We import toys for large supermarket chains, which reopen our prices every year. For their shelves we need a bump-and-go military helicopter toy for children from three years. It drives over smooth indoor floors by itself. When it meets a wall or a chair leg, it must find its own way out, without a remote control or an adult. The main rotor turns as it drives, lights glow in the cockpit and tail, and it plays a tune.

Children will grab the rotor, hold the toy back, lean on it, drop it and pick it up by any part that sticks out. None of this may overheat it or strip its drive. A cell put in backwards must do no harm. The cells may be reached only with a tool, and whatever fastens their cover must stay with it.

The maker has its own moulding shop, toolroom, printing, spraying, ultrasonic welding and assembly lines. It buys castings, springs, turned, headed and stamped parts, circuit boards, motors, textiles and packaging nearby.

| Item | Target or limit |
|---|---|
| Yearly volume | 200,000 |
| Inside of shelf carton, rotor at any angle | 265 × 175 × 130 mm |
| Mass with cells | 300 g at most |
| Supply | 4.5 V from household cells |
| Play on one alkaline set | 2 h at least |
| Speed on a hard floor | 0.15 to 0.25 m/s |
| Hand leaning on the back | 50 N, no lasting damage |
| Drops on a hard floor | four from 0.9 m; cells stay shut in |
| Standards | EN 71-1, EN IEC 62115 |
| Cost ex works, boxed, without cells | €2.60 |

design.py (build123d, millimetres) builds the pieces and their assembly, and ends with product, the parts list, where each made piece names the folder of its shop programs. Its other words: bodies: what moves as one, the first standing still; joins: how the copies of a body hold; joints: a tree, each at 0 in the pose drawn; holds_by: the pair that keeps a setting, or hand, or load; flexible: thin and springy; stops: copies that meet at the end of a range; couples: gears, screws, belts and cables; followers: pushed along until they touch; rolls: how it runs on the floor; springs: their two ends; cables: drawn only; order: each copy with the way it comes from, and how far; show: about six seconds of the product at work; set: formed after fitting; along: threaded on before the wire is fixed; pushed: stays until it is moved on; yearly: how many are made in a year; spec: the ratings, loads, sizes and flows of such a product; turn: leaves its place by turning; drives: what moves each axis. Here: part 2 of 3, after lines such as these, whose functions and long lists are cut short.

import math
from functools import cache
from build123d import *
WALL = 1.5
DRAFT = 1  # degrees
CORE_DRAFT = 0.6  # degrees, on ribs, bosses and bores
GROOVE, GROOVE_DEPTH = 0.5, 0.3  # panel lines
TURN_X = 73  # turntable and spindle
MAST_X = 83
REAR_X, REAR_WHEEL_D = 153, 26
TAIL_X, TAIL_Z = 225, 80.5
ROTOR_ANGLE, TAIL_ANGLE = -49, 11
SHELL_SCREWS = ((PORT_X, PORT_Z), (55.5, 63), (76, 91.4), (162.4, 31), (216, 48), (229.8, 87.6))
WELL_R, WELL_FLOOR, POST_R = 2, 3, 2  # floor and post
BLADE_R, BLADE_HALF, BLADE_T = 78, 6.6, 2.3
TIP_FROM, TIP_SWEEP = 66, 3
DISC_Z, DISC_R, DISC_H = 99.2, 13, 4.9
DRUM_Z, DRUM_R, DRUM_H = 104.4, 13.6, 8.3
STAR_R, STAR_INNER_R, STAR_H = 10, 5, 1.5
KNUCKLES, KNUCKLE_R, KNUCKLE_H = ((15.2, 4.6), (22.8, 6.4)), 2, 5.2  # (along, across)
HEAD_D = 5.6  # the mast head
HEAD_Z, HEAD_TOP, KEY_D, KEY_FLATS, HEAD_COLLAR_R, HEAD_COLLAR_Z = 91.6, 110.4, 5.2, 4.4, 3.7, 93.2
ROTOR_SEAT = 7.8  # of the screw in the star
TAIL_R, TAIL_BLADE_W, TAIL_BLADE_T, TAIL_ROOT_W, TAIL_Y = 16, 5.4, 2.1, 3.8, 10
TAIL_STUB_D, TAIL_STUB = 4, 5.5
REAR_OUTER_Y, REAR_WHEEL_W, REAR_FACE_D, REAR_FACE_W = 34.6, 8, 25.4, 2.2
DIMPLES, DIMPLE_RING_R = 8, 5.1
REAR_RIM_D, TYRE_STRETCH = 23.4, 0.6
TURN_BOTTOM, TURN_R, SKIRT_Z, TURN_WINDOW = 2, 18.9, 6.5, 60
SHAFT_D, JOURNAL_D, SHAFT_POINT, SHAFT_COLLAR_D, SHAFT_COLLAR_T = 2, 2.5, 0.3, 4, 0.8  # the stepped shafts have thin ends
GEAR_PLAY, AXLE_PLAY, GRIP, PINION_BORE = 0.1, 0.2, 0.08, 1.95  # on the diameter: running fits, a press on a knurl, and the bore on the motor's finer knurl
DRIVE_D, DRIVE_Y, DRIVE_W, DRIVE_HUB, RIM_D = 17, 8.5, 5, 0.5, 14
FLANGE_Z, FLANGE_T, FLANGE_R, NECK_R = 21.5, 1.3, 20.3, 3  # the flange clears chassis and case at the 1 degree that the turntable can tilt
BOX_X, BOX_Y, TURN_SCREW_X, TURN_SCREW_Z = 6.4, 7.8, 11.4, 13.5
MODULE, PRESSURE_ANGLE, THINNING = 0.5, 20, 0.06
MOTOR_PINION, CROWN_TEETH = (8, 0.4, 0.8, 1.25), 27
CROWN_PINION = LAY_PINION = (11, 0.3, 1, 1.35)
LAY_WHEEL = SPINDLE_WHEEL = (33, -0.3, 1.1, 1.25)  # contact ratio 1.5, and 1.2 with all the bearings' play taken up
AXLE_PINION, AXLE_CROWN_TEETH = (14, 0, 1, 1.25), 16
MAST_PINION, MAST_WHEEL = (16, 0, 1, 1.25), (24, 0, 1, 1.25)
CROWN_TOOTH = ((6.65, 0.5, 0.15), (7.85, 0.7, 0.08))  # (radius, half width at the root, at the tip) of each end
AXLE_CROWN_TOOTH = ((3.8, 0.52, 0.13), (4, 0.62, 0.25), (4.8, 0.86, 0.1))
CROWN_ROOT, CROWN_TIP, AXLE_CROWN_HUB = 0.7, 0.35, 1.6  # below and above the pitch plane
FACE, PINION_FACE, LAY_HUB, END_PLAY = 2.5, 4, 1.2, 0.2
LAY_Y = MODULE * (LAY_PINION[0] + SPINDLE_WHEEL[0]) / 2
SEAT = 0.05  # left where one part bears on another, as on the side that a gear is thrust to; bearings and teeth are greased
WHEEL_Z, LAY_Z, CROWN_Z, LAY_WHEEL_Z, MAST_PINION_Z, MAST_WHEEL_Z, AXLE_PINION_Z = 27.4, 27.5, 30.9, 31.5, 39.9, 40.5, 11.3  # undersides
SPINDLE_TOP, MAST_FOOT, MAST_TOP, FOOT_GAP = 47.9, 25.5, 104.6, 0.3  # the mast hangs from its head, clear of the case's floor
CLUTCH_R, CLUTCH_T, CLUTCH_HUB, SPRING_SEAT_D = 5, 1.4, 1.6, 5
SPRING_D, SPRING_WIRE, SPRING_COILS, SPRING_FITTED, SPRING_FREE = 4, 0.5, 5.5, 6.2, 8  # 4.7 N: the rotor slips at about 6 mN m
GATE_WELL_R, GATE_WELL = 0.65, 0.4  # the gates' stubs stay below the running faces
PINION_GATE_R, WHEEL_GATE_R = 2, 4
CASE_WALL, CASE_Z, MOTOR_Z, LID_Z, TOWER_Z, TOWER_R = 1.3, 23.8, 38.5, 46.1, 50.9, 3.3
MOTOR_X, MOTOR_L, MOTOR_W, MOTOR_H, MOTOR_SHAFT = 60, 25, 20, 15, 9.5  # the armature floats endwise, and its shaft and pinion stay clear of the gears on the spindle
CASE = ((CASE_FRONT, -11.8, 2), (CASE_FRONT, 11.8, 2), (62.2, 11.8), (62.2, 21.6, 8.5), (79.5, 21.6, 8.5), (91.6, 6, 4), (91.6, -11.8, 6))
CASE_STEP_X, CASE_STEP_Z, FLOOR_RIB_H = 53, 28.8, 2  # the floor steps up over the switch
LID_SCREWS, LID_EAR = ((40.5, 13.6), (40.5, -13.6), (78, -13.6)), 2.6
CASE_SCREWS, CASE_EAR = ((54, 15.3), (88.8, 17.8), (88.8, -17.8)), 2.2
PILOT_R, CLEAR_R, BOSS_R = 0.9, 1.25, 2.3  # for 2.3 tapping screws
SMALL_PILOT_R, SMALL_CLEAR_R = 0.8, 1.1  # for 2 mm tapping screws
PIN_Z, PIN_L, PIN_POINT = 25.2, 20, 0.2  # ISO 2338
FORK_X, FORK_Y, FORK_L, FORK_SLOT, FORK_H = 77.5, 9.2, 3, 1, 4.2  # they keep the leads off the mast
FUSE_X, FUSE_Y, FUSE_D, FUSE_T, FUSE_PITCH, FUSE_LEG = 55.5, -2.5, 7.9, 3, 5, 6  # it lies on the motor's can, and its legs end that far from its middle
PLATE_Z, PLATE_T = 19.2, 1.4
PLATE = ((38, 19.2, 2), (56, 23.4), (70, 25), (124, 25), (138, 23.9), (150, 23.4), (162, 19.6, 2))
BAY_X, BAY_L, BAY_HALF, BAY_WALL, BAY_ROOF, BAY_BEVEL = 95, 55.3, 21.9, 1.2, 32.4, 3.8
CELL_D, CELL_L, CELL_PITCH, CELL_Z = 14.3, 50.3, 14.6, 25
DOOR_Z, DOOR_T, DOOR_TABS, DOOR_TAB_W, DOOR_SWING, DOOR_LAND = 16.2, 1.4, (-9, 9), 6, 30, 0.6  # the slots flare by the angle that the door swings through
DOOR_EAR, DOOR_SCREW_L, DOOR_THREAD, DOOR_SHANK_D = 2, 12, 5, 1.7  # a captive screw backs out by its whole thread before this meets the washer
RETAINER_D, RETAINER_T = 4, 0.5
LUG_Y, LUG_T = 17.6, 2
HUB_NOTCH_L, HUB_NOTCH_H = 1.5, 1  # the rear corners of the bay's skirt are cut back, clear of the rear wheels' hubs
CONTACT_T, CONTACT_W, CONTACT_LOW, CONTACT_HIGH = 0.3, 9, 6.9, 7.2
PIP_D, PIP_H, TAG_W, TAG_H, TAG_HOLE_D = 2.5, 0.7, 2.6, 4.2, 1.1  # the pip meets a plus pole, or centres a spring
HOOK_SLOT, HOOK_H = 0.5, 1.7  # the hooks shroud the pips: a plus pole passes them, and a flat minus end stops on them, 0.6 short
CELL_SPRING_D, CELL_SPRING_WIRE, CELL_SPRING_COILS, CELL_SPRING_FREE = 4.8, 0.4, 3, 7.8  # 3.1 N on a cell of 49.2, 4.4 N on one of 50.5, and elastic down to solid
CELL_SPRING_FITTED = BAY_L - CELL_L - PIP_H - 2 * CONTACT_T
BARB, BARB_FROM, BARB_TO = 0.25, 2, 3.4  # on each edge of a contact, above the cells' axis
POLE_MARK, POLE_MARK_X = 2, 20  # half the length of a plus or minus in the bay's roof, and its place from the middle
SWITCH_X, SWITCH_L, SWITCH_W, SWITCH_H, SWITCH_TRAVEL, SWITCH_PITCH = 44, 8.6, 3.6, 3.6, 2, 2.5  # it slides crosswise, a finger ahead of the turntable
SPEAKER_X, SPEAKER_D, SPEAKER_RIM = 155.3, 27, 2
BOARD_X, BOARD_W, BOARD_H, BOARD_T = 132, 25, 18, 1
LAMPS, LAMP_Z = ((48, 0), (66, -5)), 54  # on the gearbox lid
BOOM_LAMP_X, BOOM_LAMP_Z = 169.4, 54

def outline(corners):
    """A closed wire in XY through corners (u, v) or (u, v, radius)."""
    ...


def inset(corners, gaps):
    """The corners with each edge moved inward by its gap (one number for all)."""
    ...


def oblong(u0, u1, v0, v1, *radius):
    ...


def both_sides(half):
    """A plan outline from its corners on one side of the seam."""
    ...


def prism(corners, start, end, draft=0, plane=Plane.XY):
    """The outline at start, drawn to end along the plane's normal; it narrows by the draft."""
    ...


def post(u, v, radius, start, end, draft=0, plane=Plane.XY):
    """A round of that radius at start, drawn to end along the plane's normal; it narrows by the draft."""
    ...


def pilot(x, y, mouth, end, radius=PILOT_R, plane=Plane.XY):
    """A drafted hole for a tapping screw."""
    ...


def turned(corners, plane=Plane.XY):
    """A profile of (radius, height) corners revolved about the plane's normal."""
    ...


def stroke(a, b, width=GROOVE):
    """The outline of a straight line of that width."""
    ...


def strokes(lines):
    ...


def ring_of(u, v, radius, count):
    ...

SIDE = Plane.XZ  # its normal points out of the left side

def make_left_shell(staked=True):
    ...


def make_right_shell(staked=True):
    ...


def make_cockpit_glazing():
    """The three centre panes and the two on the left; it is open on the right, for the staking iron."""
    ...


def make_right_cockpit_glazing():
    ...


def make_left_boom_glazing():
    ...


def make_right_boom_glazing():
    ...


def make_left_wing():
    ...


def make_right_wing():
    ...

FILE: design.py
# ---------------------------------------------------------------- Rotors
def blade():
    """One blade along +X with its knuckles, cored from below."""
    w, (inner, outer) = BLADE_HALF, KNUCKLES
    plan = ((outer[0], -w), (TIP_FROM, -w, 12), (BLADE_R, -w + TIP_SWEEP + 1.6, 2), (BLADE_R, w + TIP_SWEEP - 0.6, 2), (TIP_FROM, w, 20), (outer[0], w))
    with BuildPart() as body:
        add(prism(plan, 0, BLADE_T, DRAFT))
        fillet(body.faces().sort_by(Axis.Z)[-1].edges().filter_by(lambda e: e.center().X > outer[0] + 1), 0.5)
        add([prism(line, BLADE_T - GROOVE_DEPTH, BLADE_T + 1) for line in strokes((((TIP_FROM, -w - 1), (TIP_FROM, w + 1)), ((TIP_FROM, -2), (BLADE_R + 1, 1.4))))], mode=Mode.SUBTRACT)
        add(prism(both_sides(((DISC_R - 1.4, inner[1] + 0.4), (outer[0] + 1.4, outer[1] - 0.6))), 0, KNUCKLE_H - 1.2, DRAFT))
        for x, y in KNUCKLES:
            add([turned(((0, 0), (KNUCKLE_R, 0), (KNUCKLE_R - 0.1, KNUCKLE_H, 0.7), (0, KNUCKLE_H)), Plane((x, way * y, 0))) for way in (1, -1)])
        add([prism(oblong(inner[0] + 1.6, outer[0] - 0.6, y - 0.9, y + 0.9, 0.8), 2, KNUCKLE_H - 0.2, DRAFT) for y in (-2.4, 2.4)])
        add(prism(oblong(inner[0] + 3, inner[0] + 4.6, -3.8, 3.8, 0.7), 2, KNUCKLE_H - 0.5, DRAFT))
        add([prism(oblong(outer[0] + 1, outer[0] + 6, y - 1, y + 1, 0.9), 2, BLADE_T + 1, DRAFT) for y in (-4.2, -1.4, 1.4, 4.2)])
        add(prism(oblong(inner[0] - 0.4, outer[0], -3, 3, 1), -1, KNUCKLE_H - 2.8, DRAFT), mode=Mode.SUBTRACT)
    return body.part


def keyway(play, end, turn=0):
    """The mast head's tapered round with two flats, at its height in the toy."""
    flats = KEY_FLATS / 2 + play
    key = post(0, 0, KEY_D / 2 + play, DISC_Z - 0.2, end, CORE_DRAFT) & prism(oblong(-KEY_D, KEY_D, -flats, flats), DISC_Z - 0.5, end + 1, CORE_DRAFT)
    return key.rotate(Axis.Z, turn)


def make_lower_rotor():
    hub = KEY_D / 2 + 1.5
    with BuildPart() as rotor:
        with PolarLocations(0, 2):
            add(blade())
        add(turned(((0, 0), (DISC_R, 0), (DISC_R - 0.1, DISC_H, 0.8), (0, DISC_H))))
        add(post(0, 0, DISC_R - WALL - 0.1, DISC_H + 1, WALL, DRAFT), mode=Mode.SUBTRACT)
        add(post(0, 0, hub, 0, DRUM_Z - DISC_Z, CORE_DRAFT))
        add(Pos(0, 0, -DISC_Z) * keyway(0.05, HEAD_TOP, 90), mode=Mode.SUBTRACT)
    return rotor.part


def make_upper_rotor():
    star = [(r * math.cos(math.radians(36 * k + 10)), r * math.sin(math.radians(36 * k + 10)), 0.7) for k, r in enumerate((STAR_R + 1.2, STAR_INNER_R) * 5)]
    with BuildPart() as rotor:
        with PolarLocations(0, 2):
            add(blade())
        add(turned(((0, 0), (DRUM_R, 0), (DRUM_R - 0.2, DRUM_H, 2.4), (0, DRUM_H))))
        add(prism(star, DRUM_H - 1, DRUM_H + STAR_H))
        add(turned(((KEY_D / 2 + 1.4, -1), (DRUM_R - WALL, -1), (DRUM_R - WALL - 0.2, DRUM_H - WALL, 1), (KEY_D / 2 + 1.55, DRUM_H - WALL, 0.5))), mode=Mode.SUBTRACT)
        add([Pos(0, 0, -DRUM_Z) * keyway(0.05, HEAD_TOP + 0.3), post(0, 0, SMALL_CLEAR_R, 0, DRUM_H), post(0, 0, 2.2, ROTOR_SEAT, DRUM_H + 3)], mode=Mode.SUBTRACT)
    return rotor.part


def make_mast_head():
    """Pressed on the mast down to the end of its bore, so that the steel runs on through the neck. Its collar turns between the shells' shelf and roof."""
    r, collar = HEAD_D / 2, HEAD_COLLAR_Z
    with BuildPart() as head:
        add(turned(((0, HEAD_Z), (HEAD_COLLAR_R - 0.4, HEAD_Z), (HEAD_COLLAR_R, HEAD_Z + 0.4), (HEAD_COLLAR_R, collar), (r, collar), (r - 0.07, DISC_Z), (0, DISC_Z))))
        add(keyway(0, HEAD_TOP))
        add([bore(JOURNAL_D - GRIP, HEAD_Z, MAST_TOP), pilot(0, 0, HEAD_TOP, MAST_TOP - 0.3, SMALL_PILOT_R)], mode=Mode.SUBTRACT)
    return head.part


def make_tail_rotor():
    with BuildPart() as rotor:
        paddle = prism(both_sides(((2.2, TAIL_ROOT_W / 2), (6.5, TAIL_BLADE_W / 2 - 0.5), (TAIL_R, TAIL_BLADE_W / 2, 1))), 0, 3)
        with PolarLocations(0, 4):
            add(paddle.split(Plane((0, 0, TAIL_BLADE_T), z_dir=(0, -0.22, 1)), Keep.BOTTOM))
        add(turned(((0, -TAIL_STUB), (TAIL_STUB_D / 2 - 0.06, -TAIL_STUB), (TAIL_STUB_D / 2, 0), (3.4, 0), (3.3, 2.6, 0.8), (2, 2.6), (1.9, 3.6, 1), (0, 3.6))))
        add(pilot(0, 0, -TAIL_STUB, 1.8, SMALL_PILOT_R), mode=Mode.SUBTRACT)
    return rotor.part


# ---------------------------------------------------------------- Gears and shafts
def bore(diameter, start, end, draft=0, lead=0.2):
    """A hole with a lead-in at its start; with draft it has its size at the end."""
    r, way = diameter / 2, math.copysign(1, end - start)
    mouth = r + abs(end - start) * math.tan(math.radians(draft))
    return turned(((0, start - way), (mouth + lead, start - way), (mouth + lead, start), (mouth, start + 1.5 * lead * way), (r, end), (0, end)))


def end_bore(start, end):
    """For a shaft's thin end; the lead-in leaves a face for the shoulder."""
    return bore(SHAFT_D - GRIP, start, end, lead=0.1)


def gate_well(radius, face):
    return post(radius, 0, GATE_WELL_R, face - GATE_WELL, face + 0.2)


def gate_notch(face):
    """Across the end of a hub that is too thin for a well."""
    return prism(oblong(0, 3, -GATE_WELL_R, GATE_WELL_R), face - GATE_WELL, face + 0.2)


def teeth(gear):
    """The face of an involute gear, with a tooth on +X."""
    count, shift, addendum, dedendum = gear
    pitch, angle = MODULE * count / 2, math.radians(PRESSURE_ANGLE)
    base, tip, root = pitch * math.cos(angle), pitch + MODULE * (addendum + shift), pitch - MODULE * (dedendum - shift)

    def flank_point(r, middle, way):
        roll = math.acos(min(base / r, 1))
        half = (MODULE * (math.pi / 2 + 2 * shift * math.tan(angle)) - THINNING) / (2 * pitch) + math.tan(angle) - angle - math.tan(roll) + roll
        return Vector(r * math.cos(middle + way * half), r * math.sin(middle + way * half))

    low, edges = max(base, root + 0.05), []
    for k in range(count):
        rise, fall = ([flank_point(r, k * math.tau / count, way) for r in (root, low, (low + tip) / 2, tip)] for way in (-1, 1))
        edges += [Edge.make_line(*rise[:2]), Edge.make_three_point_arc(*rise[1:]), Edge.make_line(rise[3], fall[3]), Edge.make_three_point_arc(*fall[:0:-1]), Edge.make_line(fall[1], fall[0]),
                  Edge.make_line(fall[0], flank_point(root, (k + 1) * math.tau / count, -1))]
    return Face(Wire(edges))


def spur(gear, start, end, turn=0):
    return Solid.extrude(Location((0, 0, start), (0, 0, turn)) * teeth(gear), (0, 0, end - start))


def crown(count, tooth, pitch_z, turn=0):
    """A disc with face teeth that point up, one of them on +X."""
    root, tip = pitch_z - CROWN_ROOT, pitch_z + CROWN_TIP
    ends = [Wire.make_polygon([(r, -low, root - 0.2), (r, -low, root), (r, -high, tip), (r, high, tip), (r, low, root), (r, low, root - 0.2)]) for r, low, high in tooth]
    with BuildPart() as wheel:
        add(post(0, 0, tooth[-1][0] + 0.15, root - 1.2, root))
        with PolarLocations(0, count, turn):
            add(Solid.make_loft(ends, ruled=True))
    return wheel.part


def make_motor_pinion():
    with BuildPart() as gear:
        add(spur(MOTOR_PINION, 0, 5))
        add(post(0, 0, PINION_BORE / 2, -1, 6), mode=Mode.SUBTRACT)
    return gear.part


def make_crown_gear():
    """Runs free on the spindle: 27 face teeth over a pinion of 11."""
    pitch_z, top = MOTOR_Z - MODULE * MOTOR_PINION[0] / 2 - CROWN_Z, MAST_PINION_Z - END_PLAY - CROWN_Z
    with BuildPart() as gear:
        add(crown(CROWN_TEETH, CROWN_TOOTH, pitch_z, 90))
        add(spur(CROWN_PINION, 0, pitch_z - CROWN_ROOT - 0.6))
        add(post(0, 0, 2.3, pitch_z - 1, top, CORE_DRAFT))
        add([bore(JOURNAL_D + GEAR_PLAY, 0, 12), gate_notch(top)], mode=Mode.SUBTRACT)
    return gear.part


def dish(gear, hub, top):
    """The recess that leaves a web between hub and rim."""
    return post(0, 0, MODULE * gear[0] / 2 - 2, top - 1.1, top + 1) - post(0, 0, hub, top - 2, top + 2)


def make_lay_gear():
    """A wheel of 33 over a pinion of 11."""
    low = LAY_WHEEL_Z - LAY_Z
    with BuildPart() as gear:
        add(spur(LAY_WHEEL, low, low + FACE, 180 / LAY_WHEEL[0]))
        add(spur(LAY_PINION, 0, low + 0.5, 180 / LAY_PINION[0]))
        add(dish(LAY_WHEEL, 2.2, low + FACE), mode=Mode.SUBTRACT)
        add(post(0, 0, 2.2, low + 1, low + FACE + LAY_HUB))
        add([bore(SHAFT_D + GEAR_PLAY, 0, 12), gate_notch(low + FACE + LAY_HUB)], mode=Mode.SUBTRACT)
    return gear.part


def make_spindle_gear():
    """Pressed down to the spindle's collar; the crown gear rests on its hub."""
    top = CROWN_Z - SEAT - WHEEL_Z
    with BuildPart() as gear:
        add(spur(SPINDLE_WHEEL, top - FACE, top))
        add(dish(SPINDLE_WHEEL, 2.6, top), mode=Mode.SUBTRACT)
        add(post(0, 0, 2.6, 0, top - 1))
        add([bore(JOURNAL_D - GRIP, 0, 6), gate_notch(top)], mode=Mode.SUBTRACT)
    return gear.part


def plain_gear(gear, width, hole, gate_radius):
    with BuildPart() as wheel:
        add(spur(gear, 0, width))
        add([hole, gate_well(gate_radius, width)], mode=Mode.SUBTRACT)
    return wheel.part


def make_mast_pinion():
    return plain_gear(MAST_PINION, PINION_FACE, end_bore(0, PINION_FACE + 1), PINION_GATE_R)


def make_axle_pinion():
    return plain_gear(AXLE_PINION, PINION_FACE, end_bore(0, PINION_FACE + 1), PINION_GATE_R)


def make_mast_gear():
    return plain_gear(MAST_WHEEL, FACE, bore(JOURNAL_D + GEAR_PLAY, 0, FACE + 1), WHEEL_GATE_R)


def make_axle_crown_gear():
    """Its pitch plane is z = 0; the hub's top is pressed against the axle's collar."""
    back = MODULE * AXLE_PINION[0] / 2 - (BOX_Y - 1.2 - SEAT)
    with BuildPart() as gear:
        add(crown(AXLE_CROWN_TEETH, AXLE_CROWN_TOOTH, 0))
        add(post(0, 0, 2.2, back, AXLE_CROWN_HUB))
        add([bore(JOURNAL_D - GRIP, AXLE_CROWN_HUB, back - 1), gate_notch(AXLE_CROWN_HUB)], mode=Mode.SUBTRACT)
    return gear.part


def make_clutch_disc():
    """Its friction face is z = 0, its hub below. It is pressed up to the mast's shoulder, which sets the spring."""
    with BuildPart() as plate:
        add(turned(((0, 0), (CLUTCH_R, 0), (CLUTCH_R, -CLUTCH_T), (2.25, -CLUTCH_T), (2.2, -CLUTCH_T - CLUTCH_HUB, 0.3), (0, -CLUTCH_T - CLUTCH_HUB))))
        add([end_bore(0, -CLUTCH_T - CLUTCH_HUB - 1), gate_well(PINION_GATE_R, 0)], mode=Mode.SUBTRACT)
    return plate.part


def coil(outer, wire, length):
    with BuildPart() as spring:
        with BuildSketch():
            Circle(outer / 2)
            Circle(outer / 2 - wire, mode=Mode.SUBTRACT)
        extrude(amount=length)
    return spring.part


def make_clutch_spring():
    return coil(SPRING_D, SPRING_WIRE, SPRING_FITTED)


def shaft_profile(foot, steps, point=SHAFT_POINT):
    """(radius, height above the foot) round a pointed shaft. Steps are (diameter, where it ends)."""
    starts = [foot] + [end for _, end in steps]
    (first, _), *middle, (last, length) = [(d / 2, z - foot) for (d, end), start in zip(steps, starts) for z in (start, end)]
    return [(0, 0), (first - point, 0), (first, point), *middle, (last, length - point), (last - point, length), (0, length)]


def shaft(foot, steps, point=SHAFT_POINT):
    with BuildPart() as rod:
        with BuildSketch(Plane.XZ):
            Polygon(*shaft_profile(foot, steps, point), align=None)
        revolve(axis=Axis.Z)
    return rod.part


# Each pressed part passes no knurl but its own, and stops on a shoulder or collar.
SPRING_Z, CROWN_HUB_Y = MAST_WHEEL_Z + FACE, MODULE * AXLE_PINION[0] / 2 - AXLE_CROWN_HUB
DRIVE_END, REAR_AXLE_L = DRIVE_Y + DRIVE_W, 2 * (REAR_OUTER_Y - 2.4)
SPINDLE_STEPS = ((SHAFT_D, AXLE_PINION_Z + PINION_FACE), (JOURNAL_D, WHEEL_Z - SHAFT_COLLAR_T), (SHAFT_COLLAR_D, WHEEL_Z), (JOURNAL_D, MAST_PINION_Z), (SHAFT_D, SPINDLE_TOP))
MAST_STEPS = ((SHAFT_D, MAST_WHEEL_Z), (JOURNAL_D, SPRING_Z + SPRING_FITTED), (SPRING_SEAT_D, SPRING_Z + SPRING_FITTED + SHAFT_COLLAR_T), (JOURNAL_D, MAST_TOP))
DRIVE_AXLE_STEPS = ((SHAFT_D, DRIVE_HUB - DRIVE_Y), (JOURNAL_D, CROWN_HUB_Y - SHAFT_COLLAR_T), (SHAFT_COLLAR_D, CROWN_HUB_Y), (JOURNAL_D, DRIVE_Y - DRIVE_HUB), (SHAFT_D, DRIVE_END))
REAR_AXLE_STEPS = ((SHAFT_D, REAR_AXLE_L),)


def make_spindle():
    return shaft(AXLE_PINION_Z, SPINDLE_STEPS)


def make_mast():
    return shaft(MAST_FOOT, MAST_STEPS)


def make_drive_axle():
    return shaft(-DRIVE_END, DRIVE_AXLE_STEPS)


def make_rear_axle():
    return shaft(0, REAR_AXLE_STEPS)


def make_gear_pin():
    return shaft(0, ((SHAFT_D, PIN_L),), PIN_POINT)


# ---------------------------------------------------------------- Wheels and turntable
def make_rear_wheel():
    """Its outer face is z = 0; behind it lies the rim for the tread, and it is hollow."""
    r, rim, w, face, hub = REAR_FACE_D / 2, REAR_RIM_D / 2, REAR_WHEEL_W, REAR_FACE_W, REAR_OUTER_Y - LUG_Y - LUG_T - 0.3
    with BuildPart() as wheel:
        add(turned(((0, 0), (0.7, 0), (1.1, -0.4), (7.3, -0.4), (7.6, -1), (8.4, -1), (8.7, 0), (r - 0.05, 0, 1), (r, -face), (rim, -face), (rim - 0.07, -w, 0.3), (rim - 1.2, -w), (rim - 1.3, -face, 0.5), (2.5, -face, 0.4), (2.3, -hub), (0, -hub))))
        add([post(x, y, 0.45, -0.7, 0) for x, y in ring_of(0, 0, DIMPLE_RING_R, DIMPLES)], mode=Mode.SUBTRACT)
        add([bore(SHAFT_D - GRIP, -hub, -face), bore(SHAFT_D - GRIP / 2, -hub, -10, CORE_DRAFT)], mode=Mode.SUBTRACT)  # it grips only on the knurl
    return wheel.part


def soft_ring(rim_d, outer_d, start, end):
    """Stretched on to its rim."""
    inner = (rim_d - TYRE_STRETCH) / 2
    with BuildPart() as ring:
        add(turned(((inner, start), (outer_d / 2, start, 0.6), (outer_d / 2, end, 0.6), (inner, end))))
    return ring.part


def make_rear_tread():
    """It keeps the tail from skidding sideways, so that the nose swings off a wall."""
    return soft_ring(REAR_RIM_D, REAR_WHEEL_D, -REAR_WHEEL_W, -REAR_FACE_W)


def make_drive_wheel():
    r = RIM_D / 2
    with BuildPart() as wheel:
        add(turned(((0, -DRIVE_HUB), (2.15, -DRIVE_HUB), (2.25, 0), (r + 0.7, 0), (r + 0.7, 0.9), (r, 0.9), (r - 0.05, DRIVE_W, 0.3), (r - 1.2, DRIVE_W), (r - 1.3, 1.3), (2.25, 1.3), (2.15, DRIVE_W), (0, DRIVE_W))))
        add(end_bore(-DRIVE_HUB, DRIVE_W + 1), mode=Mode.SUBTRACT)
    return wheel.part


def make_tyre():
    return soft_ring(RIM_D, DRIVE_D, 0.9, DRIVE_W)


AXLE_Z, TURN_FLOOR = DRIVE_D / 2, 1.3
GEAR_BOX = oblong(-BOX_X, BOX_X, -BOX_Y, BOX_Y, 1.5)


def axle_way():
    return post(0, AXLE_Z, (JOURNAL_D + AXLE_PLAY) / 2, -BOX_Y - 1, BOX_Y + 1, plane=SIDE)


def make_carrier():
    """The turntable's top. Its long neck swivels on the spindle and takes the tyres' moment, the neck's end bears the toy, and its walls are the upper half of the axle's bearings."""
    foot, top = AXLE_PINION_Z + PINION_FACE + END_PLAY, FLANGE_Z + FLANGE_T
    with BuildPart() as carrier:
        add(turned(((0, foot), (NECK_R - 0.3, foot), (NECK_R - 0.2, FLANGE_Z), (TURN_R - 3.1, FLANGE_Z), (TURN_R - 3, FLANGE_Z - 1.8), (TURN_R - 1.8, FLANGE_Z - 1.8), (TURN_R - 1.35, FLANGE_Z), (FLANGE_R, FLANGE_Z), (FLANGE_R, top),
                    (NECK_R + 0.2, top), (NECK_R, CASE_Z), (0, CASE_Z))))
        add(prism(GEAR_BOX, AXLE_Z, FLANGE_Z + 0.3, -CORE_DRAFT) - prism(inset(GEAR_BOX, 1.2), AXLE_Z - 0.1, top, CORE_DRAFT))
        add([post(x, 0, BOSS_R, TURN_SCREW_Z, FLANGE_Z + 0.3, -CORE_DRAFT) for x in (TURN_SCREW_X, -TURN_SCREW_X)])
        add([pilot(x, 0, TURN_SCREW_Z, FLANGE_Z) for x in (TURN_SCREW_X, -TURN_SCREW_X)] + [axle_way(), bore(JOURNAL_D + GEAR_PLAY, CASE_Z, foot - 1)], mode=Mode.SUBTRACT)
    return carrier.part


def drum_windows():
    slope = math.tan(math.radians(TURN_WINDOW / 2))
    window = prism(both_sides([(x, x * slope) for x in (TURN_R - 4.5, TURN_R + 1)]), SKIRT_Z, FLANGE_Z + 1, -DRAFT)
    return [window.rotate(Axis.Z, 90 * k) for k in range(4)]


def make_turntable_drum():
    floor = TURN_BOTTOM + TURN_FLOOR
    with BuildPart() as drum:
        add(turned(((0, TURN_BOTTOM), (TURN_R, TURN_BOTTOM, 0.6), (TURN_R + 0.35, FLANGE_Z), (TURN_R - 1.2, FLANGE_Z), (TURN_R - 1.5, floor, 0.5), (0, floor))))
        add(drum_windows(), mode=Mode.SUBTRACT)
        # inside
        add(prism(GEAR_BOX, AXLE_Z, floor - 0.3, -CORE_DRAFT) - prism(inset(GEAR_BOX, 1.2), AXLE_Z + 0.1, TURN_BOTTOM, CORE_DRAFT))
        add([post(x, 0, 3.5, TURN_SCREW_Z, floor - 0.3, -CORE_DRAFT) for x in (TURN_SCREW_X, -TURN_SCREW_X)])
        add([post(x, 0, 2.35, TURN_SCREW_Z - 1.5, 0, -CORE_DRAFT) + post(x, 0, CLEAR_R, 0, TURN_SCREW_Z + 1) for x in (TURN_SCREW_X, -TURN_SCREW_X)] + [axle_way()], mode=Mode.SUBTRACT)
        add([prism(oblong(-7.4, 7.4, way * (BOX_Y + 0.15), way * (DRIVE_Y + DRIVE_W + 0.55)), 0, floor + 0.1) for way in (1, -1)], mode=Mode.SUBTRACT)
    return drum.part


# ---------------------------------------------------------------- Gearbox
MOTOR_PLANE = Plane((MOTOR_X, 0, MOTOR_Z), x_dir=(0, 1, 0), z_dir=(1, 0, 0))
FLOOR_Z, LID_TOP = CASE_Z + 1.4, LID_Z + CASE_WALL


def motor_seats():
    """For the motor's two bearing bosses."""
    return [post(0, 0, 3.05, -0.5, 2, plane=MOTOR_PLANE), post(0, 0, 5.05, -MOTOR_L - 3, -MOTOR_L + 0.5, plane=MOTOR_PLANE)]


def bulkhead(end):
    return prism(oblong(MOTOR_X + 0.15, MOTOR_X + 1.35, -11, 11), MOTOR_Z, end, -0.5)


def case_step(grow=0):
    """What the case leaves free under the motor, for the switch."""
    return prism(oblong(CASE[0][0] - 5, CASE_STEP_X + grow, -20, 20), CASE_STEP_Z + grow, CASE_Z - 1, -CORE_DRAFT)


def make_gearbox_case():
    """It has the spindle's lower bearing, under the collar, and the sockets of the gear pin and the mast."""
    spindle_seat, mast_boss, rib = WHEEL_Z - SHAFT_COLLAR_T - SEAT, MAST_FOOT + 2.5, FLOOR_Z + FLOOR_RIB_H
    with BuildPart() as case:
        add(prism(CASE, MOTOR_Z, CASE_Z, CORE_DRAFT) - case_step())
        for x, y in CASE_SCREWS:
            root = (x, 0) if x < TURN_X else (x - 4, y - math.copysign(6.5, y))
            add([post(x, y, 3, MOTOR_Z - CASE_EAR, MOTOR_Z), prism(stroke((x, y), root, 5.6), MOTOR_Z - CASE_EAR, MOTOR_Z)])
        add([post(x, y, BOSS_R + 0.1, MOTOR_Z, MOTOR_Z - 8, CORE_DRAFT) + post(x, y, 1.8, MOTOR_Z - 1, MOTOR_Z + 0.8) for x, y in LID_SCREWS])
        add([prism(oblong(SWITCH_X - SWITCH_W / 2, SWITCH_X + SWITCH_W / 2, y - 0.6, y + 0.6), CASE_STEP_Z + 0.3, PLATE_TOP + SWITCH_H + SEAT, CORE_DRAFT) for y in (SWITCH_L / 2 - 0.5, 0.5 - SWITCH_L / 2)])  # they hold the switch in its pocket
        add(prism(inset(CASE, CASE_WALL), MOTOR_Z + 0.001, FLOOR_Z, CORE_DRAFT) - case_step(CASE_WALL), mode=Mode.SUBTRACT)
        add(bulkhead(FLOOR_Z - 0.3))
        add([prism(oblong(x, x + 1, -10.9, 10.9), MOTOR_Z - MOTOR_H / 2, foot - 0.3, -0.5) for x, foot in ((MOTOR_X - 20, CASE_STEP_Z + CASE_WALL), (MOTOR_X - 4, FLOOR_Z))])
        for end in ((MOTOR_X + 1, 0), (MAST_X, 0), (TURN_X, CASE[0][1] + 1), (TURN_X, CASE[3][1] - 1)):  # ribs from the spindle's bearing, where the toy stands on the turntable
            add(prism(stroke((TURN_X, 0), end, 1), rib, FLOOR_Z - 0.3, -CORE_DRAFT))
        add([post(TURN_X, 0, NECK_R, CASE_Z + 1, spindle_seat), post(TURN_X, LAY_Y, 2.3, CASE_Z + 1, LAY_Z - SEAT), post(MAST_X, 0, 2.3, CASE_Z + 1, mast_boss)])
        add([post(TURN_X, 0, SHAFT_COLLAR_D / 2 + 0.4, spindle_seat, rib + 1), Pos(TURN_X, 0) * bore(JOURNAL_D + GEAR_PLAY, spindle_seat, CASE_Z - 1)], mode=Mode.SUBTRACT)
        add([Pos(TURN_X, LAY_Y) * bore(SHAFT_D + 0.04, LAY_Z - SEAT, PIN_Z), Pos(MAST_X, 0) * bore(SHAFT_D + AXLE_PLAY, mast_boss, MAST_FOOT - FOOT_GAP)], mode=Mode.SUBTRACT)
        add([post(x, y, CLEAR_R, MOTOR_Z - 3, MOTOR_Z + 1) for x, y in CASE_SCREWS] + [pilot(x, y, MOTOR_Z + 0.8, MOTOR_Z - 6.8) for x, y in LID_SCREWS] + motor_seats(), mode=Mode.SUBTRACT)
    return case.part


def make_gearbox_lid():
    top, lay_top, spindle_top = LID_TOP, LAY_WHEEL_Z + FACE + LAY_HUB + 2 * END_PLAY, MAST_PINION_Z + PINION_FACE + 2 * END_PLAY
    with BuildPart() as lid:
        add(prism(CASE, MOTOR_Z, top, CORE_DRAFT))
        add(post(MAST_X, 0, TOWER_R + CASE_WALL, LID_Z, TOWER_Z + CASE_WALL, DRAFT))
        add([post(x, y, 2.9, MOTOR_Z, MOTOR_Z + LID_EAR) for x, y in LID_SCREWS])
        add([post(x, y, 2.35, MOTOR_Z + LID_EAR, top + 1, -CORE_DRAFT) for x, y in LID_SCREWS], mode=Mode.SUBTRACT)
        add(prism(inset(CASE, CASE_WALL + 0.1), MOTOR_Z - 0.001, LID_Z, CORE_DRAFT), mode=Mode.SUBTRACT)
        add(post(MAST_X, 0, TOWER_R + CASE_WALL, LID_Z + 0.3, SPRING_Z + 3 * END_PLAY, DRAFT))  # it keeps the mast gear in mesh
        add(post(MAST_X, 0, TOWER_R, SPRING_Z, TOWER_Z, DRAFT), mode=Mode.SUBTRACT)
        add(bulkhead(LID_Z + 0.3))
        add([post(TURN_X, 0, 2.3, spindle_top, LID_Z + 0.3), post(TURN_X, LAY_Y, 2.1, lay_top, LID_Z + 0.3, -CORE_DRAFT), post(MAST_X, 0, 2.5, TOWER_Z + 1, TOWER_Z + 3)])
        add([prism(oblong(FORK_X - FORK_L / 2, FORK_X + FORK_L / 2, y + way * FORK_SLOT / 2, y + way * (FORK_SLOT / 2 + 1.1), 0.4), top - 0.3, top + FORK_H, CORE_DRAFT) for y in (FORK_Y, -FORK_Y) for way in (1, -1)])
        for x, y in LAMPS:  # sockets, slit for the leads
            add(post(x, y, 3, top - 0.3, LAMP_Z + 1, CORE_DRAFT) - post(x, y, 1.65, top, LAMP_Z + 2, -CORE_DRAFT) - post(x, y, 1.93, LAMP_Z, LAMP_Z + 2) - prism(oblong(x, x + 4, y - 1.3, y + 1.3), top, LAMP_Z + 2, -CORE_DRAFT))
        add([Pos(TURN_X, 0) * bore(SHAFT_D + GEAR_PLAY, spindle_top, top + 1), Pos(MAST_X, 0) * bore(JOURNAL_D + AXLE_PLAY, TOWER_Z, TOWER_Z + 4)], mode=Mode.SUBTRACT)
        add(Pos(TURN_X, LAY_Y) * bore(SHAFT_D + 0.04, lay_top, PIN_Z + PIN_L + 0.3, CORE_DRAFT), mode=Mode.SUBTRACT)
        add([post(x, y, CLEAR_R, MOTOR_Z - 1, MOTOR_Z + 3) + post(x, y, 1.88, MOTOR_Z - 1, MOTOR_Z + 0.9) for x, y in LID_SCREWS] + motor_seats(), mode=Mode.SUBTRACT)
        add(prism(oblong(MOTOR_X - MOTOR_L + 0.4, MOTOR_X - MOTOR_L + 4.6, -6, 6, 0.8), LID_Z - 1, top + 1), mode=Mode.SUBTRACT)  # for the motor's tags
        add(post(FUSE_X, FUSE_Y, FUSE_D / 2 + 0.3, LID_Z - 1, top + 1), mode=Mode.SUBTRACT)  # for the fuse on the motor's can
    return lid.part

# ---------------------------------------------------------------- Chassis, door and contacts
BAY_END, BAY_TOP, BAY_MOUTH, PLATE_TOP = BAY_X + BAY_L, BAY_ROOF + BAY_WALL, DOOR_Z + DOOR_T, PLATE_Z + PLATE_T
BAY = oblong(BAY_X, BAY_END, -BAY_HALF, BAY_HALF, 0.6)
BRIDGE_W = CELL_PITCH + CONTACT_W
CONTACTS = ((BAY_X, 1, -CELL_PITCH, CONTACT_W), (BAY_X, 1, CELL_PITCH / 2, BRIDGE_W), (BAY_END, -1, -CELL_PITCH / 2, BRIDGE_W), (BAY_END, -1, CELL_PITCH, CONTACT_W))  # wall, facing, y, width
CELLS = ((-CELL_PITCH, -1), (0, 1), (CELL_PITCH, -1))  # y, and the way along X that the plus pole points
SPEAKER_Z, DOOR_SCREWS = PLATE_TOP + SPEAKER_D / 2, CASE_SCREWS[1:]
DOOR_SEAT = BAY_MOUTH - DOOR_EAR  # of the screws' heads


def channels(x, thickness, half, foot, top):
    """Two upright channels that take a plate's edges."""
    return [prism(oblong(x - 1.3, x + thickness + 1.3, *sorted((way * (half - 1.5), way * (half + 1.3)))), top, foot - 0.3, -CORE_DRAFT) - prism(oblong(x - 0.05, x + thickness + 0.05, -half - 0.05, half + 0.05), foot, top + 1, -0.5) for way in (1, -1)]


def pole_wall(way):
    """The bay's end wall in that direction along X."""
    return BAY_END if way > 0 else BAY_X


def vault(grow):
    """Under the bevels along the bay's roof."""
    ridge = BAY_ROOF + BAY_HALF - BAY_BEVEL + 1.41 * grow
    return prism(((-ridge, 0), (0, ridge), (ridge, 0)), BAY_X - 5, BAY_END + 5, plane=Plane.YZ)


def door_slots(reach=3):
    """They flare upward, for the tabs' tips as the door swings down."""
    start, outer, floor, roof = BAY_END - 0.1, BAY_END + BAY_WALL + 0.4, DOOR_Z - 0.1, BAY_MOUTH + 0.05
    high = roof + (outer - start) * math.tan(math.radians(DOOR_SWING))
    side_view = ((start, floor), (start, roof), (outer, high), (BAY_END + reach, high), (BAY_END + reach, floor))
    return [prism(side_view, -y - DOOR_TAB_W / 2 - 0.15, -y + DOOR_TAB_W / 2 + 0.15, plane=SIDE) for y in DOOR_TABS]


def make_chassis():
    skirt = DOOR_Z - 1.4
    with BuildPart() as chassis:
        add(prism(both_sides(PLATE), PLATE_Z, PLATE_TOP))
        add(prism(inset(BAY, -BAY_WALL), BAY_TOP, skirt, -0.5) & vault(BAY_WALL))
        add([prism(oblong(BAY_END - HUB_NOTCH_L, REAR_X, way * (LUG_Y + LUG_T / 2), way * REAR_OUTER_Y), skirt - 1, skirt + HUB_NOTCH_H, DRAFT) for way in (1, -1)], mode=Mode.SUBTRACT)
        add([post(x, y, BOSS_R, MOTOR_Z - CASE_EAR, PLATE_Z + 0.3, -0.5) for x, y in CASE_SCREWS] + [post(x, y, BOSS_R + 0.1, BAY_MOUTH, PLATE_TOP - 0.3) for x, y in DOOR_SCREWS])
        lugs = prism(((REAR_X - 3.3, PLATE_Z + 0.3), (REAR_X + 3.3, PLATE_Z + 0.3), (REAR_X + 2.8, REAR_WHEEL_D / 2 - 2.8, 2.4), (REAR_X - 2.8, REAR_WHEEL_D / 2 - 2.8, 2.4)), -25, 25, plane=SIDE)
        add([lugs & prism(oblong(REAR_X - 5, REAR_X + 5, y, y + LUG_T), PLATE_TOP, 5, CORE_DRAFT) for y in (LUG_Y, -LUG_Y - LUG_T)])
        add(channels(SPEAKER_X, SPEAKER_RIM, SPEAKER_D / 2, PLATE_TOP, SPEAKER_Z + 5) + channels(BOARD_X, BOARD_T, BOARD_W / 2, BAY_TOP, BAY_TOP + 9))
        pocket = oblong(SWITCH_X - SWITCH_W / 2, SWITCH_X + SWITCH_W / 2, -SWITCH_L / 2, SWITCH_L / 2)
        add(prism(inset(pocket, -1.1), PLATE_TOP - 0.3, PLATE_TOP + 2.6) - prism(inset(pocket, -0.03), PLATE_TOP, PLATE_TOP + 4))
        # the bay, open below and at the door's front edge
        add([prism(BAY, BAY_ROOF, 5, -0.5) & vault(0), prism(oblong(BAY_X - 3, BAY_X + 1, -BAY_HALF - 0.1, BAY_HALF + 0.1), BAY_MOUTH, skirt - 1)], mode=Mode.SUBTRACT)
        add([prism(oblong(BAY_X + x, BAY_X + x + 12, y - 0.5, y + 0.5), BAY_ROOF + 0.3, BAY_ROOF - 3, DRAFT) for x in (8, BAY_L - 20) for y in (CELL_PITCH / 2, -CELL_PITCH / 2)])
        for wall, facing, y, width in CONTACTS:  # a hooked rib at each edge of a contact
            for way in (1, -1):
                edge = y + way * (width / 2 + 0.05)
                hook = ((-0.8, 0), (HOOK_SLOT, 0), (HOOK_SLOT, -1), (HOOK_H, -1), (HOOK_H, 1.2), (-0.8, 1.2))
                add(prism([(wall + facing * u, edge + way * v) for u, v in hook], BAY_ROOF + 0.3, BAY_MOUTH, CORE_DRAFT) & vault(0.3))
            if width == CONTACT_W:
                add(prism(oblong(*sorted((wall, wall + facing)), y - TAG_W / 2 - 0.2, y + TAG_W / 2 + 0.2), BAY_ROOF - 1, BAY_TOP + 1), mode=Mode.SUBTRACT)
        for y, way in CELLS:  # the marks for which way round the cell goes
            plus, minus = (BAY_X + BAY_L / 2 + end * POLE_MARK_X for end in (way, -way))
            bars = [((x, y - POLE_MARK), (x, y + POLE_MARK)) for x in (plus, minus)] + [((plus - POLE_MARK, y), (plus + POLE_MARK, y))]
            add([prism(stroke(a, b, 0.9), BAY_ROOF - 0.2, BAY_ROOF + GROOVE_DEPTH) for a, b in bars], mode=Mode.SUBTRACT)
        add(door_slots(), mode=Mode.SUBTRACT)
        add([post(TURN_X, 0, TURN_R + 0.85, PLATE_Z - 1, PLATE_TOP + 0.1), post(REAR_X, REAR_WHEEL_D / 2, (SHAFT_D + AXLE_PLAY) / 2, -25, 25, plane=SIDE)], mode=Mode.SUBTRACT)
        add(prism(oblong(SWITCH_X - 1, SWITCH_X + 1, -2.2, 2.2), PLATE_Z - 1, PLATE_TOP + 1), mode=Mode.SUBTRACT)
        tip = DOOR_SEAT + DOOR_SCREW_L
        for x, y in CASE_SCREWS:  # from below, a door screw's thread hangs free in the wide part until it is turned in
            add([post(x, y, CLEAR_R + 0.1, BAY_MOUTH - 0.2, tip - DOOR_THREAD, CORE_DRAFT), pilot(x, y, tip - DOOR_THREAD, tip + 0.7), pilot(x, y, MOTOR_Z - CASE_EAR, MOTOR_Z - 9)], mode=Mode.SUBTRACT)
    return chassis.part


def door_edge(end, run):
    """The door in side view, with its rear edge chamfered above."""
    return prism(((BAY_X - 5, DOOR_Z), (BAY_X - 5, BAY_MOUTH), (end - run, BAY_MOUTH), (end, DOOR_Z + DOOR_LAND), (end, DOOR_Z)), -BAY_HALF, BAY_HALF, plane=SIDE)


def make_battery_door():
    back, tip, slope = BAY_END - 0.1, BAY_END + BAY_WALL + 0.2, math.tan(math.radians(DOOR_SWING))
    with BuildPart() as door:
        add(prism(oblong(BAY_X - BAY_WALL, back + 0.1, -BAY_HALF + 0.05, BAY_HALF - 0.05, 1), DOOR_Z, BAY_MOUTH) & door_edge(back, DOOR_T * slope))
        add([prism(oblong(BAY_END - 2, tip + 0.1, tab - DOOR_TAB_W / 2, tab + DOOR_TAB_W / 2, 0.6), DOOR_Z, BAY_MOUTH) & door_edge(tip, (DOOR_T - DOOR_LAND) / slope) for tab in DOOR_TABS])
        for x, y in DOOR_SCREWS:
            add(prism(oblong(x - 3.1, BAY_X + 2, y - 3.1, y + 3.1, 2.9), DOOR_SEAT, BAY_MOUTH))
            add([post(x, y, CLEAR_R, DOOR_Z - 1, BAY_MOUTH), post(x, y, RETAINER_D / 2 - 0.02, BAY_MOUTH - RETAINER_T - 0.1, BAY_MOUTH + 1)], mode=Mode.SUBTRACT)  # the recess grips the retaining washer
    return door.part


def contact_outline(width, tag):
    edge = width / 2
    half = [(edge, -CONTACT_LOW, 1.2), (edge, BARB_FROM), (edge + BARB, BARB_FROM), (edge, BARB_TO), (edge, CONTACT_HIGH, 2)] + [(TAG_W / 2, CONTACT_HIGH, 0.2), (TAG_W / 2, CONTACT_HIGH + TAG_H, 0.8)] * tag
    return half + [(-x, *rest) for x, *rest in reversed(half)]


def pip(base):
    """A raised round with 45 degree sides on the face at that height."""
    return Solid.make_cone(PIP_D / 2 + PIP_H, PIP_D / 2, PIP_H, Plane.XY.offset(base))


def contact(pips, width, tag):
    """A plate in XY with pips embossed toward +Z; the cells' axis is at y = 0."""
    with BuildPart() as plate:
        with BuildSketch():
            add(Face(outline(contact_outline(width, tag))))
            if tag:
                with Locations((0, CONTACT_HIGH + TAG_H - TAG_W / 2)):
                    Circle(TAG_HOLE_D / 2, mode=Mode.SUBTRACT)
        extrude(amount=CONTACT_T)
        with Locations([(x, 0) for x in pips]):
            add(pip(CONTACT_T))
            add(pip(0), mode=Mode.SUBTRACT)
    return plate.part


def make_end_contact():
    return contact((0,), CONTACT_W, True)


def make_bridge_contact():
    return contact((-CELL_PITCH / 2, CELL_PITCH / 2), BRIDGE_W, False)


def make_cell_spring():
    return coil(CELL_SPRING_D, CELL_SPRING_WIRE, CELL_SPRING_FITTED)


def make_board():
    with BuildPart() as board:
        Box(BOARD_W, BOARD_H, BOARD_T, align=(Align.CENTER, Align.CENTER, Align.MIN))
    return board.part


# ---------------------------------------------------------------- Bought parts
def make_screw(diameter, length, point=None):
    """Pan-head tapping screw with a cross recess."""
    r, head, point = diameter / 2, 0.95 * diameter, point or 0.8 * diameter
    with BuildPart() as screw:
        add(turned(((0, -length), (0.2 * r, -length), (r, point - length), (r, 0), (head, 0), (head, 0.48 * diameter), (0.66 * head, 0.83 * diameter), (0, 0.83 * diameter))))
        with Locations((0, 0, 0.83 * diameter)):
            Box(diameter, 0.2 * diameter, 0.8 * diameter, mode=Mode.SUBTRACT)
            Box(0.2 * diameter, diameter, 0.8 * diameter, mode=Mode.SUBTRACT)
    return screw.part


def make_door_screw():
    """A captive screw: the thread is rolled on the end of a thinner shank."""
    with BuildPart() as screw:
        add(make_screw(2.3, DOOR_SCREW_L, 1))
        add(turned(((DOOR_SHANK_D / 2, 0), (2, 0), (2, DOOR_THREAD - DOOR_SCREW_L), (DOOR_SHANK_D / 2, DOOR_THREAD - DOOR_SCREW_L))), mode=Mode.SUBTRACT)
    return screw.part


def make_washer(inner, outer, thickness):
    with BuildPart() as washer:
        with BuildSketch():
            Circle(outer / 2)
            Circle(inner / 2, mode=Mode.SUBTRACT)
        extrude(amount=thickness)
    return washer.part


TAG_Y, TAG_Z = 4.4, MOTOR_H / 2 + 3.4  # the motor's solder tags


def make_motor():
    """Size 130 can, front face at z = 0, tags toward +Y."""
    with BuildPart() as can:
        with BuildSketch():
            Circle(MOTOR_W / 2)
            Rectangle(MOTOR_W + 1, MOTOR_H, mode=Mode.INTERSECT)
        extrude(amount=-MOTOR_L)
        add([post(0, 0, 3, -1, 1.6), post(0, 0, 5, -MOTOR_L - 2, -MOTOR_L + 1)])
        add([prism(oblong(x - 0.2, x + 0.2, 5, TAG_Z), -MOTOR_L + 1.5, -MOTOR_L + 3.5) for x in (TAG_Y, -TAG_Y)])
        add(post(0, 0, SHAFT_D / 2 + 0.03, -MOTOR_L - 1, 2), mode=Mode.SUBTRACT)
    return can.part


def make_motor_shaft():
    with BuildPart() as rotor:
        add(post(0, 0, SHAFT_D / 2, -MOTOR_L - 0.9, MOTOR_SHAFT))
    return rotor.part


def make_motor_capacitor():
    """A ceramic disc whose leads, along X, reach the motor's tags."""
    with BuildPart() as capacitor:
        add(turned(((0, -0.9), (2, -0.9, 0.7), (2, 0.9, 0.7), (0, 0.9))))
        add(post(0, 0, 0.25, -TAG_Y + 0.2, TAG_Y - 0.2, plane=Plane.YZ))
    return capacitor.part


def make_motor_fuse():
    """A resettable fuse: a disc that lies flat on the motor's can, with its legs toward -Y, clear above the lid."""
    with BuildPart() as fuse:
        add(turned(((0, 0), (FUSE_D / 2, 0, 0.6), (FUSE_D / 2, FUSE_T, 0.6), (0, FUSE_T))))
        add([prism(oblong(x - 0.25, x + 0.25, -FUSE_LEG, -2), 2, 2.5) for x in (FUSE_PITCH / 2, -FUSE_PITCH / 2)])
    return fuse.part


def make_cell():
    r = CELL_D / 2
    with BuildPart() as cell:
        add(turned(((0, 0), (r - 0.4, 0), (r, 0.5), (r, CELL_L - 1.7), (r - 0.4, CELL_L - 1.2), (2.55, CELL_L - 1.2), (2.55, CELL_L), (0, CELL_L))))
    return cell.part


def make_lamp():
    with BuildPart() as lamp:
        add(turned(((0, 0), (1.9, 0), (1.9, 1), (1.5, 1), (1.5, 5.16, 1.45), (0, 5.16))))
        add([prism(oblong(x - 0.25, x + 0.25, -0.25, 0.25), -4, 0.5) for x in (1.25, -1.25)])
    return lamp.part


def make_speaker():
    """Its front is z = 0."""
    r = SPEAKER_D / 2
    with BuildPart() as speaker:
        add(turned(((0, -0.6), (4, -1.4), (r - 1.5, -0.4), (r - 1.5, 0), (r, 0), (r, -SPEAKER_RIM), (r - 3, -SPEAKER_RIM), (6, -3.2), (6, -5.4), (0, -5.4))))
        add([prism(oblong(x - 1, x + 1, 7.5, 9.5), -3.4, -1.8) for x in (2.5, -2.5)])
    return speaker.part


def make_switch():
    """Slide switch, its face on z = 0 and its three pins above."""
    with BuildPart() as switch:
        Box(SWITCH_L, SWITCH_W, SWITCH_H, align=(Align.CENTER, Align.CENTER, Align.MIN))
        add([prism(oblong(x - 0.3, x + 0.3, -0.2, 0.2), 3, 6.4) for x in (-SWITCH_PITCH, 0, SWITCH_PITCH)])
        add(prism(oblong(-0.75 - SWITCH_TRAVEL / 2, 0.75 + SWITCH_TRAVEL / 2, -0.8, 0.8), -1, 2), mode=Mode.SUBTRACT)
    return switch.part


def make_switch_slider():
    with BuildPart() as slider:
        add(prism(oblong(-0.75, 0.75, -0.75, 0.75), -5, 1.95))
    return slider.part


def at(x, y, z, turn=0):
    return Location((x, y, z), (0, 0, turn))


def facing(x, y, z, normal, x_dir=None):
    """A place whose own Z points along the normal."""
    return Plane((x, y, z), x_dir=x_dir or ((0, 1, 0) if normal[0] else (1, 0, 0)), z_dir=normal).location


UP, DOWN, LEFT, RIGHT, FORE, AFT = (0, 0, 1), (0, 0, -1), (0, -1, 0), (0, 1, 0), (-1, 0, 0), (1, 0, 0)
REAR_Z, BOARD_Z = REAR_WHEEL_D / 2, BAY_TOP + BOARD_H / 2
CELL_SPRINGS = [(pole_wall(-way) + way * CONTACT_T, pole_wall(-way) + way * (CONTACT_T + CELL_SPRING_FITTED), y, way) for y, way in CELLS]  # x of the contact and of the minus pole, y, way
MOTOR_TAG = (MOTOR_X - MOTOR_L + 2.5, MOTOR_Z + TAG_Z)  # x, top

if __name__ == "__main__":
    rear_wheel, rear_tread, drive_wheel, tyre = make_rear_wheel(), make_rear_tread(), make_drive_wheel(), make_tyre()
    end_contact, bridge_contact, cell_spring, cell, lamp = make_end_contact(), make_bridge_contact(), make_cell_spring(), make_cell(), make_lamp()
    screw, small_screw, door_screw, retaining_washer = make_screw(2.3, 8), make_screw(2, 7), make_door_screw(), make_washer(DOOR_SHANK_D, RETAINER_D, RETAINER_T)
    rear_places = [facing(REAR_X, way[1] * REAR_OUTER_Y, REAR_Z, way) for way in (LEFT, RIGHT)]
    drive_places = [facing(TURN_X, way[1] * DRIVE_Y, AXLE_Z, way) for way in (LEFT, RIGHT)]
    contact_places = [facing(wall, y, CELL_Z, (way, 0, 0), (0, way, 0)) for wall, way, y, _ in CONTACTS]
    assembly = Compound(children=[
        Location() * make_left_shell(),  # Left shell-1
        Location() * make_right_shell(),  # Right shell-1
        Location() * make_cockpit_glazing(),  # Cockpit glazing-1
        Location() * make_right_cockpit_glazing(),  # Right cockpit glazing-1
        Location() * make_left_boom_glazing(),  # Left boom glazing-1
        Location() * make_right_boom_glazing(),  # Right boom glazing-1
        Location() * make_left_wing(),  # Left wing-1
        Location() * make_right_wing(),  # Right wing-1
        *[facing(x, WELL_FLOOR, z, RIGHT) * small_screw for x, z in SHELL_SCREWS],  # Small screw
        at(MAST_X, 0, DISC_Z, ROTOR_ANGLE + 90) * make_lower_rotor(),  # Lower rotor-1
        at(MAST_X, 0, DRUM_Z, ROTOR_ANGLE) * make_upper_rotor(),  # Upper rotor-1
        at(MAST_X, 0, 0, ROTOR_ANGLE) * make_mast_head(),  # Mast head-1
        facing(TAIL_X, -TAIL_Y, TAIL_Z, LEFT) * Rot(0, 0, TAIL_ANGLE) * make_tail_rotor(),  # Tail rotor-1
        facing(TAIL_X, TAIL_STUB - TAIL_Y, TAIL_Z, RIGHT) * make_washer(2.2, 5, 0.3),  # Tail washer-1
        facing(TAIL_X, TAIL_STUB - TAIL_Y + 0.3, TAIL_Z, RIGHT) * small_screw,  # Small screw-7
        at(MAST_X, 0, DRUM_Z + ROTOR_SEAT) * small_screw,  # Small screw-8
        Location() * make_chassis(),  # Chassis-1
        Location() * make_battery_door(),  # Battery door-1
        *[facing(x, y, DOOR_SEAT, DOWN) * door_screw for x, y in DOOR_SCREWS],  # Door screw
        *[at(x, y, BAY_MOUTH - RETAINER_T - 0.1) * retaining_washer for x, y in DOOR_SCREWS],  # Retaining washer
        *[contact_places[k] * end_contact for k in (0, 3)],  # End contact
        *[contact_places[k] * bridge_contact for k in (1, 2)],  # Bridge contact
        *[facing(seat, y, CELL_Z, (way, 0, 0)) * cell_spring for seat, _, y, way in CELL_SPRINGS],  # Cell spring
        *[facing(pole, y, CELL_Z, (way, 0, 0)) * cell for _, pole, y, way in CELL_SPRINGS],  # Cell
        at(SWITCH_X, 0, PLATE_TOP, 90) * make_switch(),  # Switch-1
        at(SWITCH_X, -SWITCH_TRAVEL / 2, PLATE_TOP, 90) * make_switch_slider(),  # Switch slider-1
        facing(BOARD_X, 0, BOARD_Z, AFT) * make_board(),  # Board-1
        facing(SPEAKER_X + SPEAKER_RIM, 0, SPEAKER_Z, AFT) * make_speaker(),  # Speaker-1
        *[at(x, y, LAMP_Z, 90) * lamp for x, y in LAMPS],  # Lamp
        facing(BOOM_LAMP_X, 0, BOOM_LAMP_Z, AFT) * lamp,  # Lamp-3
        facing(REAR_X, -REAR_AXLE_L / 2, REAR_Z, RIGHT) * make_rear_axle(),  # Rear axle-1
        *[place * rear_wheel for place in rear_places],  # Rear wheel
        *[place * rear_tread for place in rear_places],  # Rear tread
        at(TURN_X, 0, 0) * make_carrier(),  # Carrier-1
        at(TURN_X, 0, 0) * make_turntable_drum(),  # Turntable drum-1
        *[facing(TURN_X + x, 0, TURN_SCREW_Z - 1.5, DOWN) * screw for x in (TURN_SCREW_X, -TURN_SCREW_X)],  # Screw
        facing(TURN_X, -DRIVE_END, AXLE_Z, RIGHT) * make_drive_axle(),  # Drive axle-1
        facing(TURN_X, MODULE * AXLE_PINION[0] / 2, AXLE_Z, LEFT) * make_axle_crown_gear(),  # Axle crown gear-1
        *[place * drive_wheel for place in drive_places],  # Drive wheel
        *[place * tyre for place in drive_places],  # Tyre
        Location() * make_gearbox_case(),  # Gearbox case-1
        Location() * make_gearbox_lid(),  # Gearbox lid-1
        *[at(x, y, MOTOR_Z) * screw for x, y in CASE_SCREWS],  # Screw
        *[at(x, y, MOTOR_Z + LID_EAR) * screw for x, y in LID_SCREWS],  # Screw
        MOTOR_PLANE.location * make_motor(),  # Motor-1
        MOTOR_PLANE.location * make_motor_shaft(),  # Motor shaft-1
        at(MOTOR_TAG[0], 0, MOTOR_TAG[1] - 1, 90) * make_motor_capacitor(),  # Motor capacitor-1
        at(FUSE_X, FUSE_Y, MOTOR_Z + MOTOR_H / 2) * make_motor_fuse(),  # Motor fuse-1
        MOTOR_PLANE.location * at(0, 0, 2.2, 180 / MOTOR_PINION[0]) * make_motor_pinion(),  # Motor pinion-1
        at(TURN_X, 0, CROWN_Z, 90) * make_crown_gear(),  # Crown gear-1
        at(TURN_X, LAY_Y, PIN_Z) * make_gear_pin(),  # Gear pin-1
        at(TURN_X, LAY_Y, LAY_Z, -90) * make_lay_gear(),  # Lay gear-1
        at(TURN_X, 0, AXLE_PINION_Z) * make_spindle(),  # Spindle-1
        facing(TURN_X, 0, AXLE_PINION_Z + PINION_FACE, DOWN) * make_axle_pinion(),  # Axle pinion-1
        at(TURN_X, 0, WHEEL_Z, 90) * make_spindle_gear(),  # Spindle gear-1
        at(TURN_X, 0, MAST_PINION_Z) * make_mast_pinion(),  # Mast pinion-1
        at(MAST_X, 0, MAST_FOOT) * make_mast(),  # Mast-1
        at(MAST_X, 0, MAST_WHEEL_Z, 180 / MAST_WHEEL[0]) * make_mast_gear(),  # Mast gear-1
        at(MAST_X, 0, MAST_WHEEL_Z) * make_clutch_disc(),  # Clutch disc-1
        at(MAST_X, 0, SPRING_Z) * make_clutch_spring(),  # Clutch spring-1
    ])

GREEN, MILKY, BLACK, NATURAL = "#1d6350 plastic", "#eceef8 plastic", "#16161c plastic", "white plastic"
MOULDED = {
    ("ABS", GREEN): ("Left shell", "Right shell", "Left wing", "Right wing"),
    ("PP", GREEN): ("Upper rotor", "Lower rotor"),  # the blades bend down under a hand and spring back
    ("ABS", "#8299b2 plastic"): ("Tail rotor",),
    ("PP", MILKY): ("Cockpit glazing", "Right cockpit glazing", "Left boom glazing", "Right boom glazing"),
    ("ABS", BLACK): ("Chassis", "Battery door", "Gearbox case", "Gearbox lid", "Turntable drum"),
    ("PP", BLACK): ("Drive wheel", "Rear wheel"),
    ("TPE", "black rubber"): ("Tyre", "Rear tread"),
    ("acetal (POM)", BLACK): ("Mast head", "Carrier"),
    ("acetal (POM)", NATURAL): ("Motor pinion", "Crown gear", "Lay gear", "Spindle gear", "Axle pinion", "Axle crown gear", "Mast pinion", "Mast gear", "Clutch disc"),
}
FORMED = {
    ("cold-heading steel C10C", "nickel"): ("Drive axle",),
    ("bolt steel 23MnB4", "nickel"): ("Spindle", "Mast", "Rear axle"),
    ("steel DC01", "nickel"): ("End contact", "Bridge contact"),
    ("spring steel", "nickel"): ("Cell spring",),
    ("spring steel", "steel"): ("Clutch spring",),
    ("FR4", "green"): ("Board",),
}
MOTOR, SWITCH = "brushed DC motor, size 130, 3 to 6 V 1.5 W, knurled 2 mm shaft", "slide switch SS-12D00, 50 V 0.5 A"
REDUCTION = CROWN_TEETH / MOTOR_PINION[0] * LAY_WHEEL[0] / CROWN_PINION[0] * SPINDLE_WHEEL[0] / LAY_PINION[0]  # 30.4: spindle 263, wheels 230 and rotor 176 rpm, 0.2 m/s over the floor
MOTOR_RPM, MOTOR_TORQUE, MOTOR_STALL, EFFICIENCY = 8000, 0.0008, 0.003, 0.6  # N m


def hinge(name, on, moves, point, axis, **more):
    return {"name": name, "type": "hinge", "on": on, "moves": moves, "at": point, "axis": axis, **more}


def lead(colour, *points):
    """A 28 AWG wire through (point, direction) pairs."""
    return {"d": 0.9, "finish": colour + " plastic", "through": [["frame", point, way] for point, way in points]}


def put(copies, way=None, travel=30):
    return {"put": copies.split(", "), **({"from": way, "travel": travel} if way else {})}


def screws(name, *numbers):
    return ", ".join(f"{name}-{n}" for n in numbers)


# Wire pads, as (y, z): supply and motor in the lower row, lamps and speaker in the upper.
PAD_PITCH, PAD_ROW = 2.8, 6.4
PADS = {name: (PAD_PITCH * (k - 3.5), BOARD_Z + PAD_ROW) for k, name in enumerate(("D2.2", "D2.1", "D1.2", "D1.1", "D3.2", "D3.1", "LS1.1", "LS1.2"))}
PADS |= {name: (PAD_PITCH * (2 * k - 3), BOARD_Z - PAD_ROW) for k, name in enumerate(("J1.1", "M1.1", "M1.2", "J1.2"))}


def pad(name, behind=False):
    return ((BOARD_X + BOARD_T * behind, *PADS[name]), FORE if behind else AFT)


def in_fork(way, level):
    """Through a fork on the gearbox lid, and on past the mast."""
    return [((x, way * FORK_Y, LID_TOP + 0.6 + level), AFT) for x in (FORK_X - FORK_L / 2, MAST_X + 7)]


FUSE_LEGS = [(FUSE_X + way * (FUSE_PITCH / 2 + 0.25), FUSE_Y - FUSE_LEG + 0.5, MOTOR_Z + MOTOR_H / 2 + 2.25) for way in (-1, 1)]  # where the leads meet them
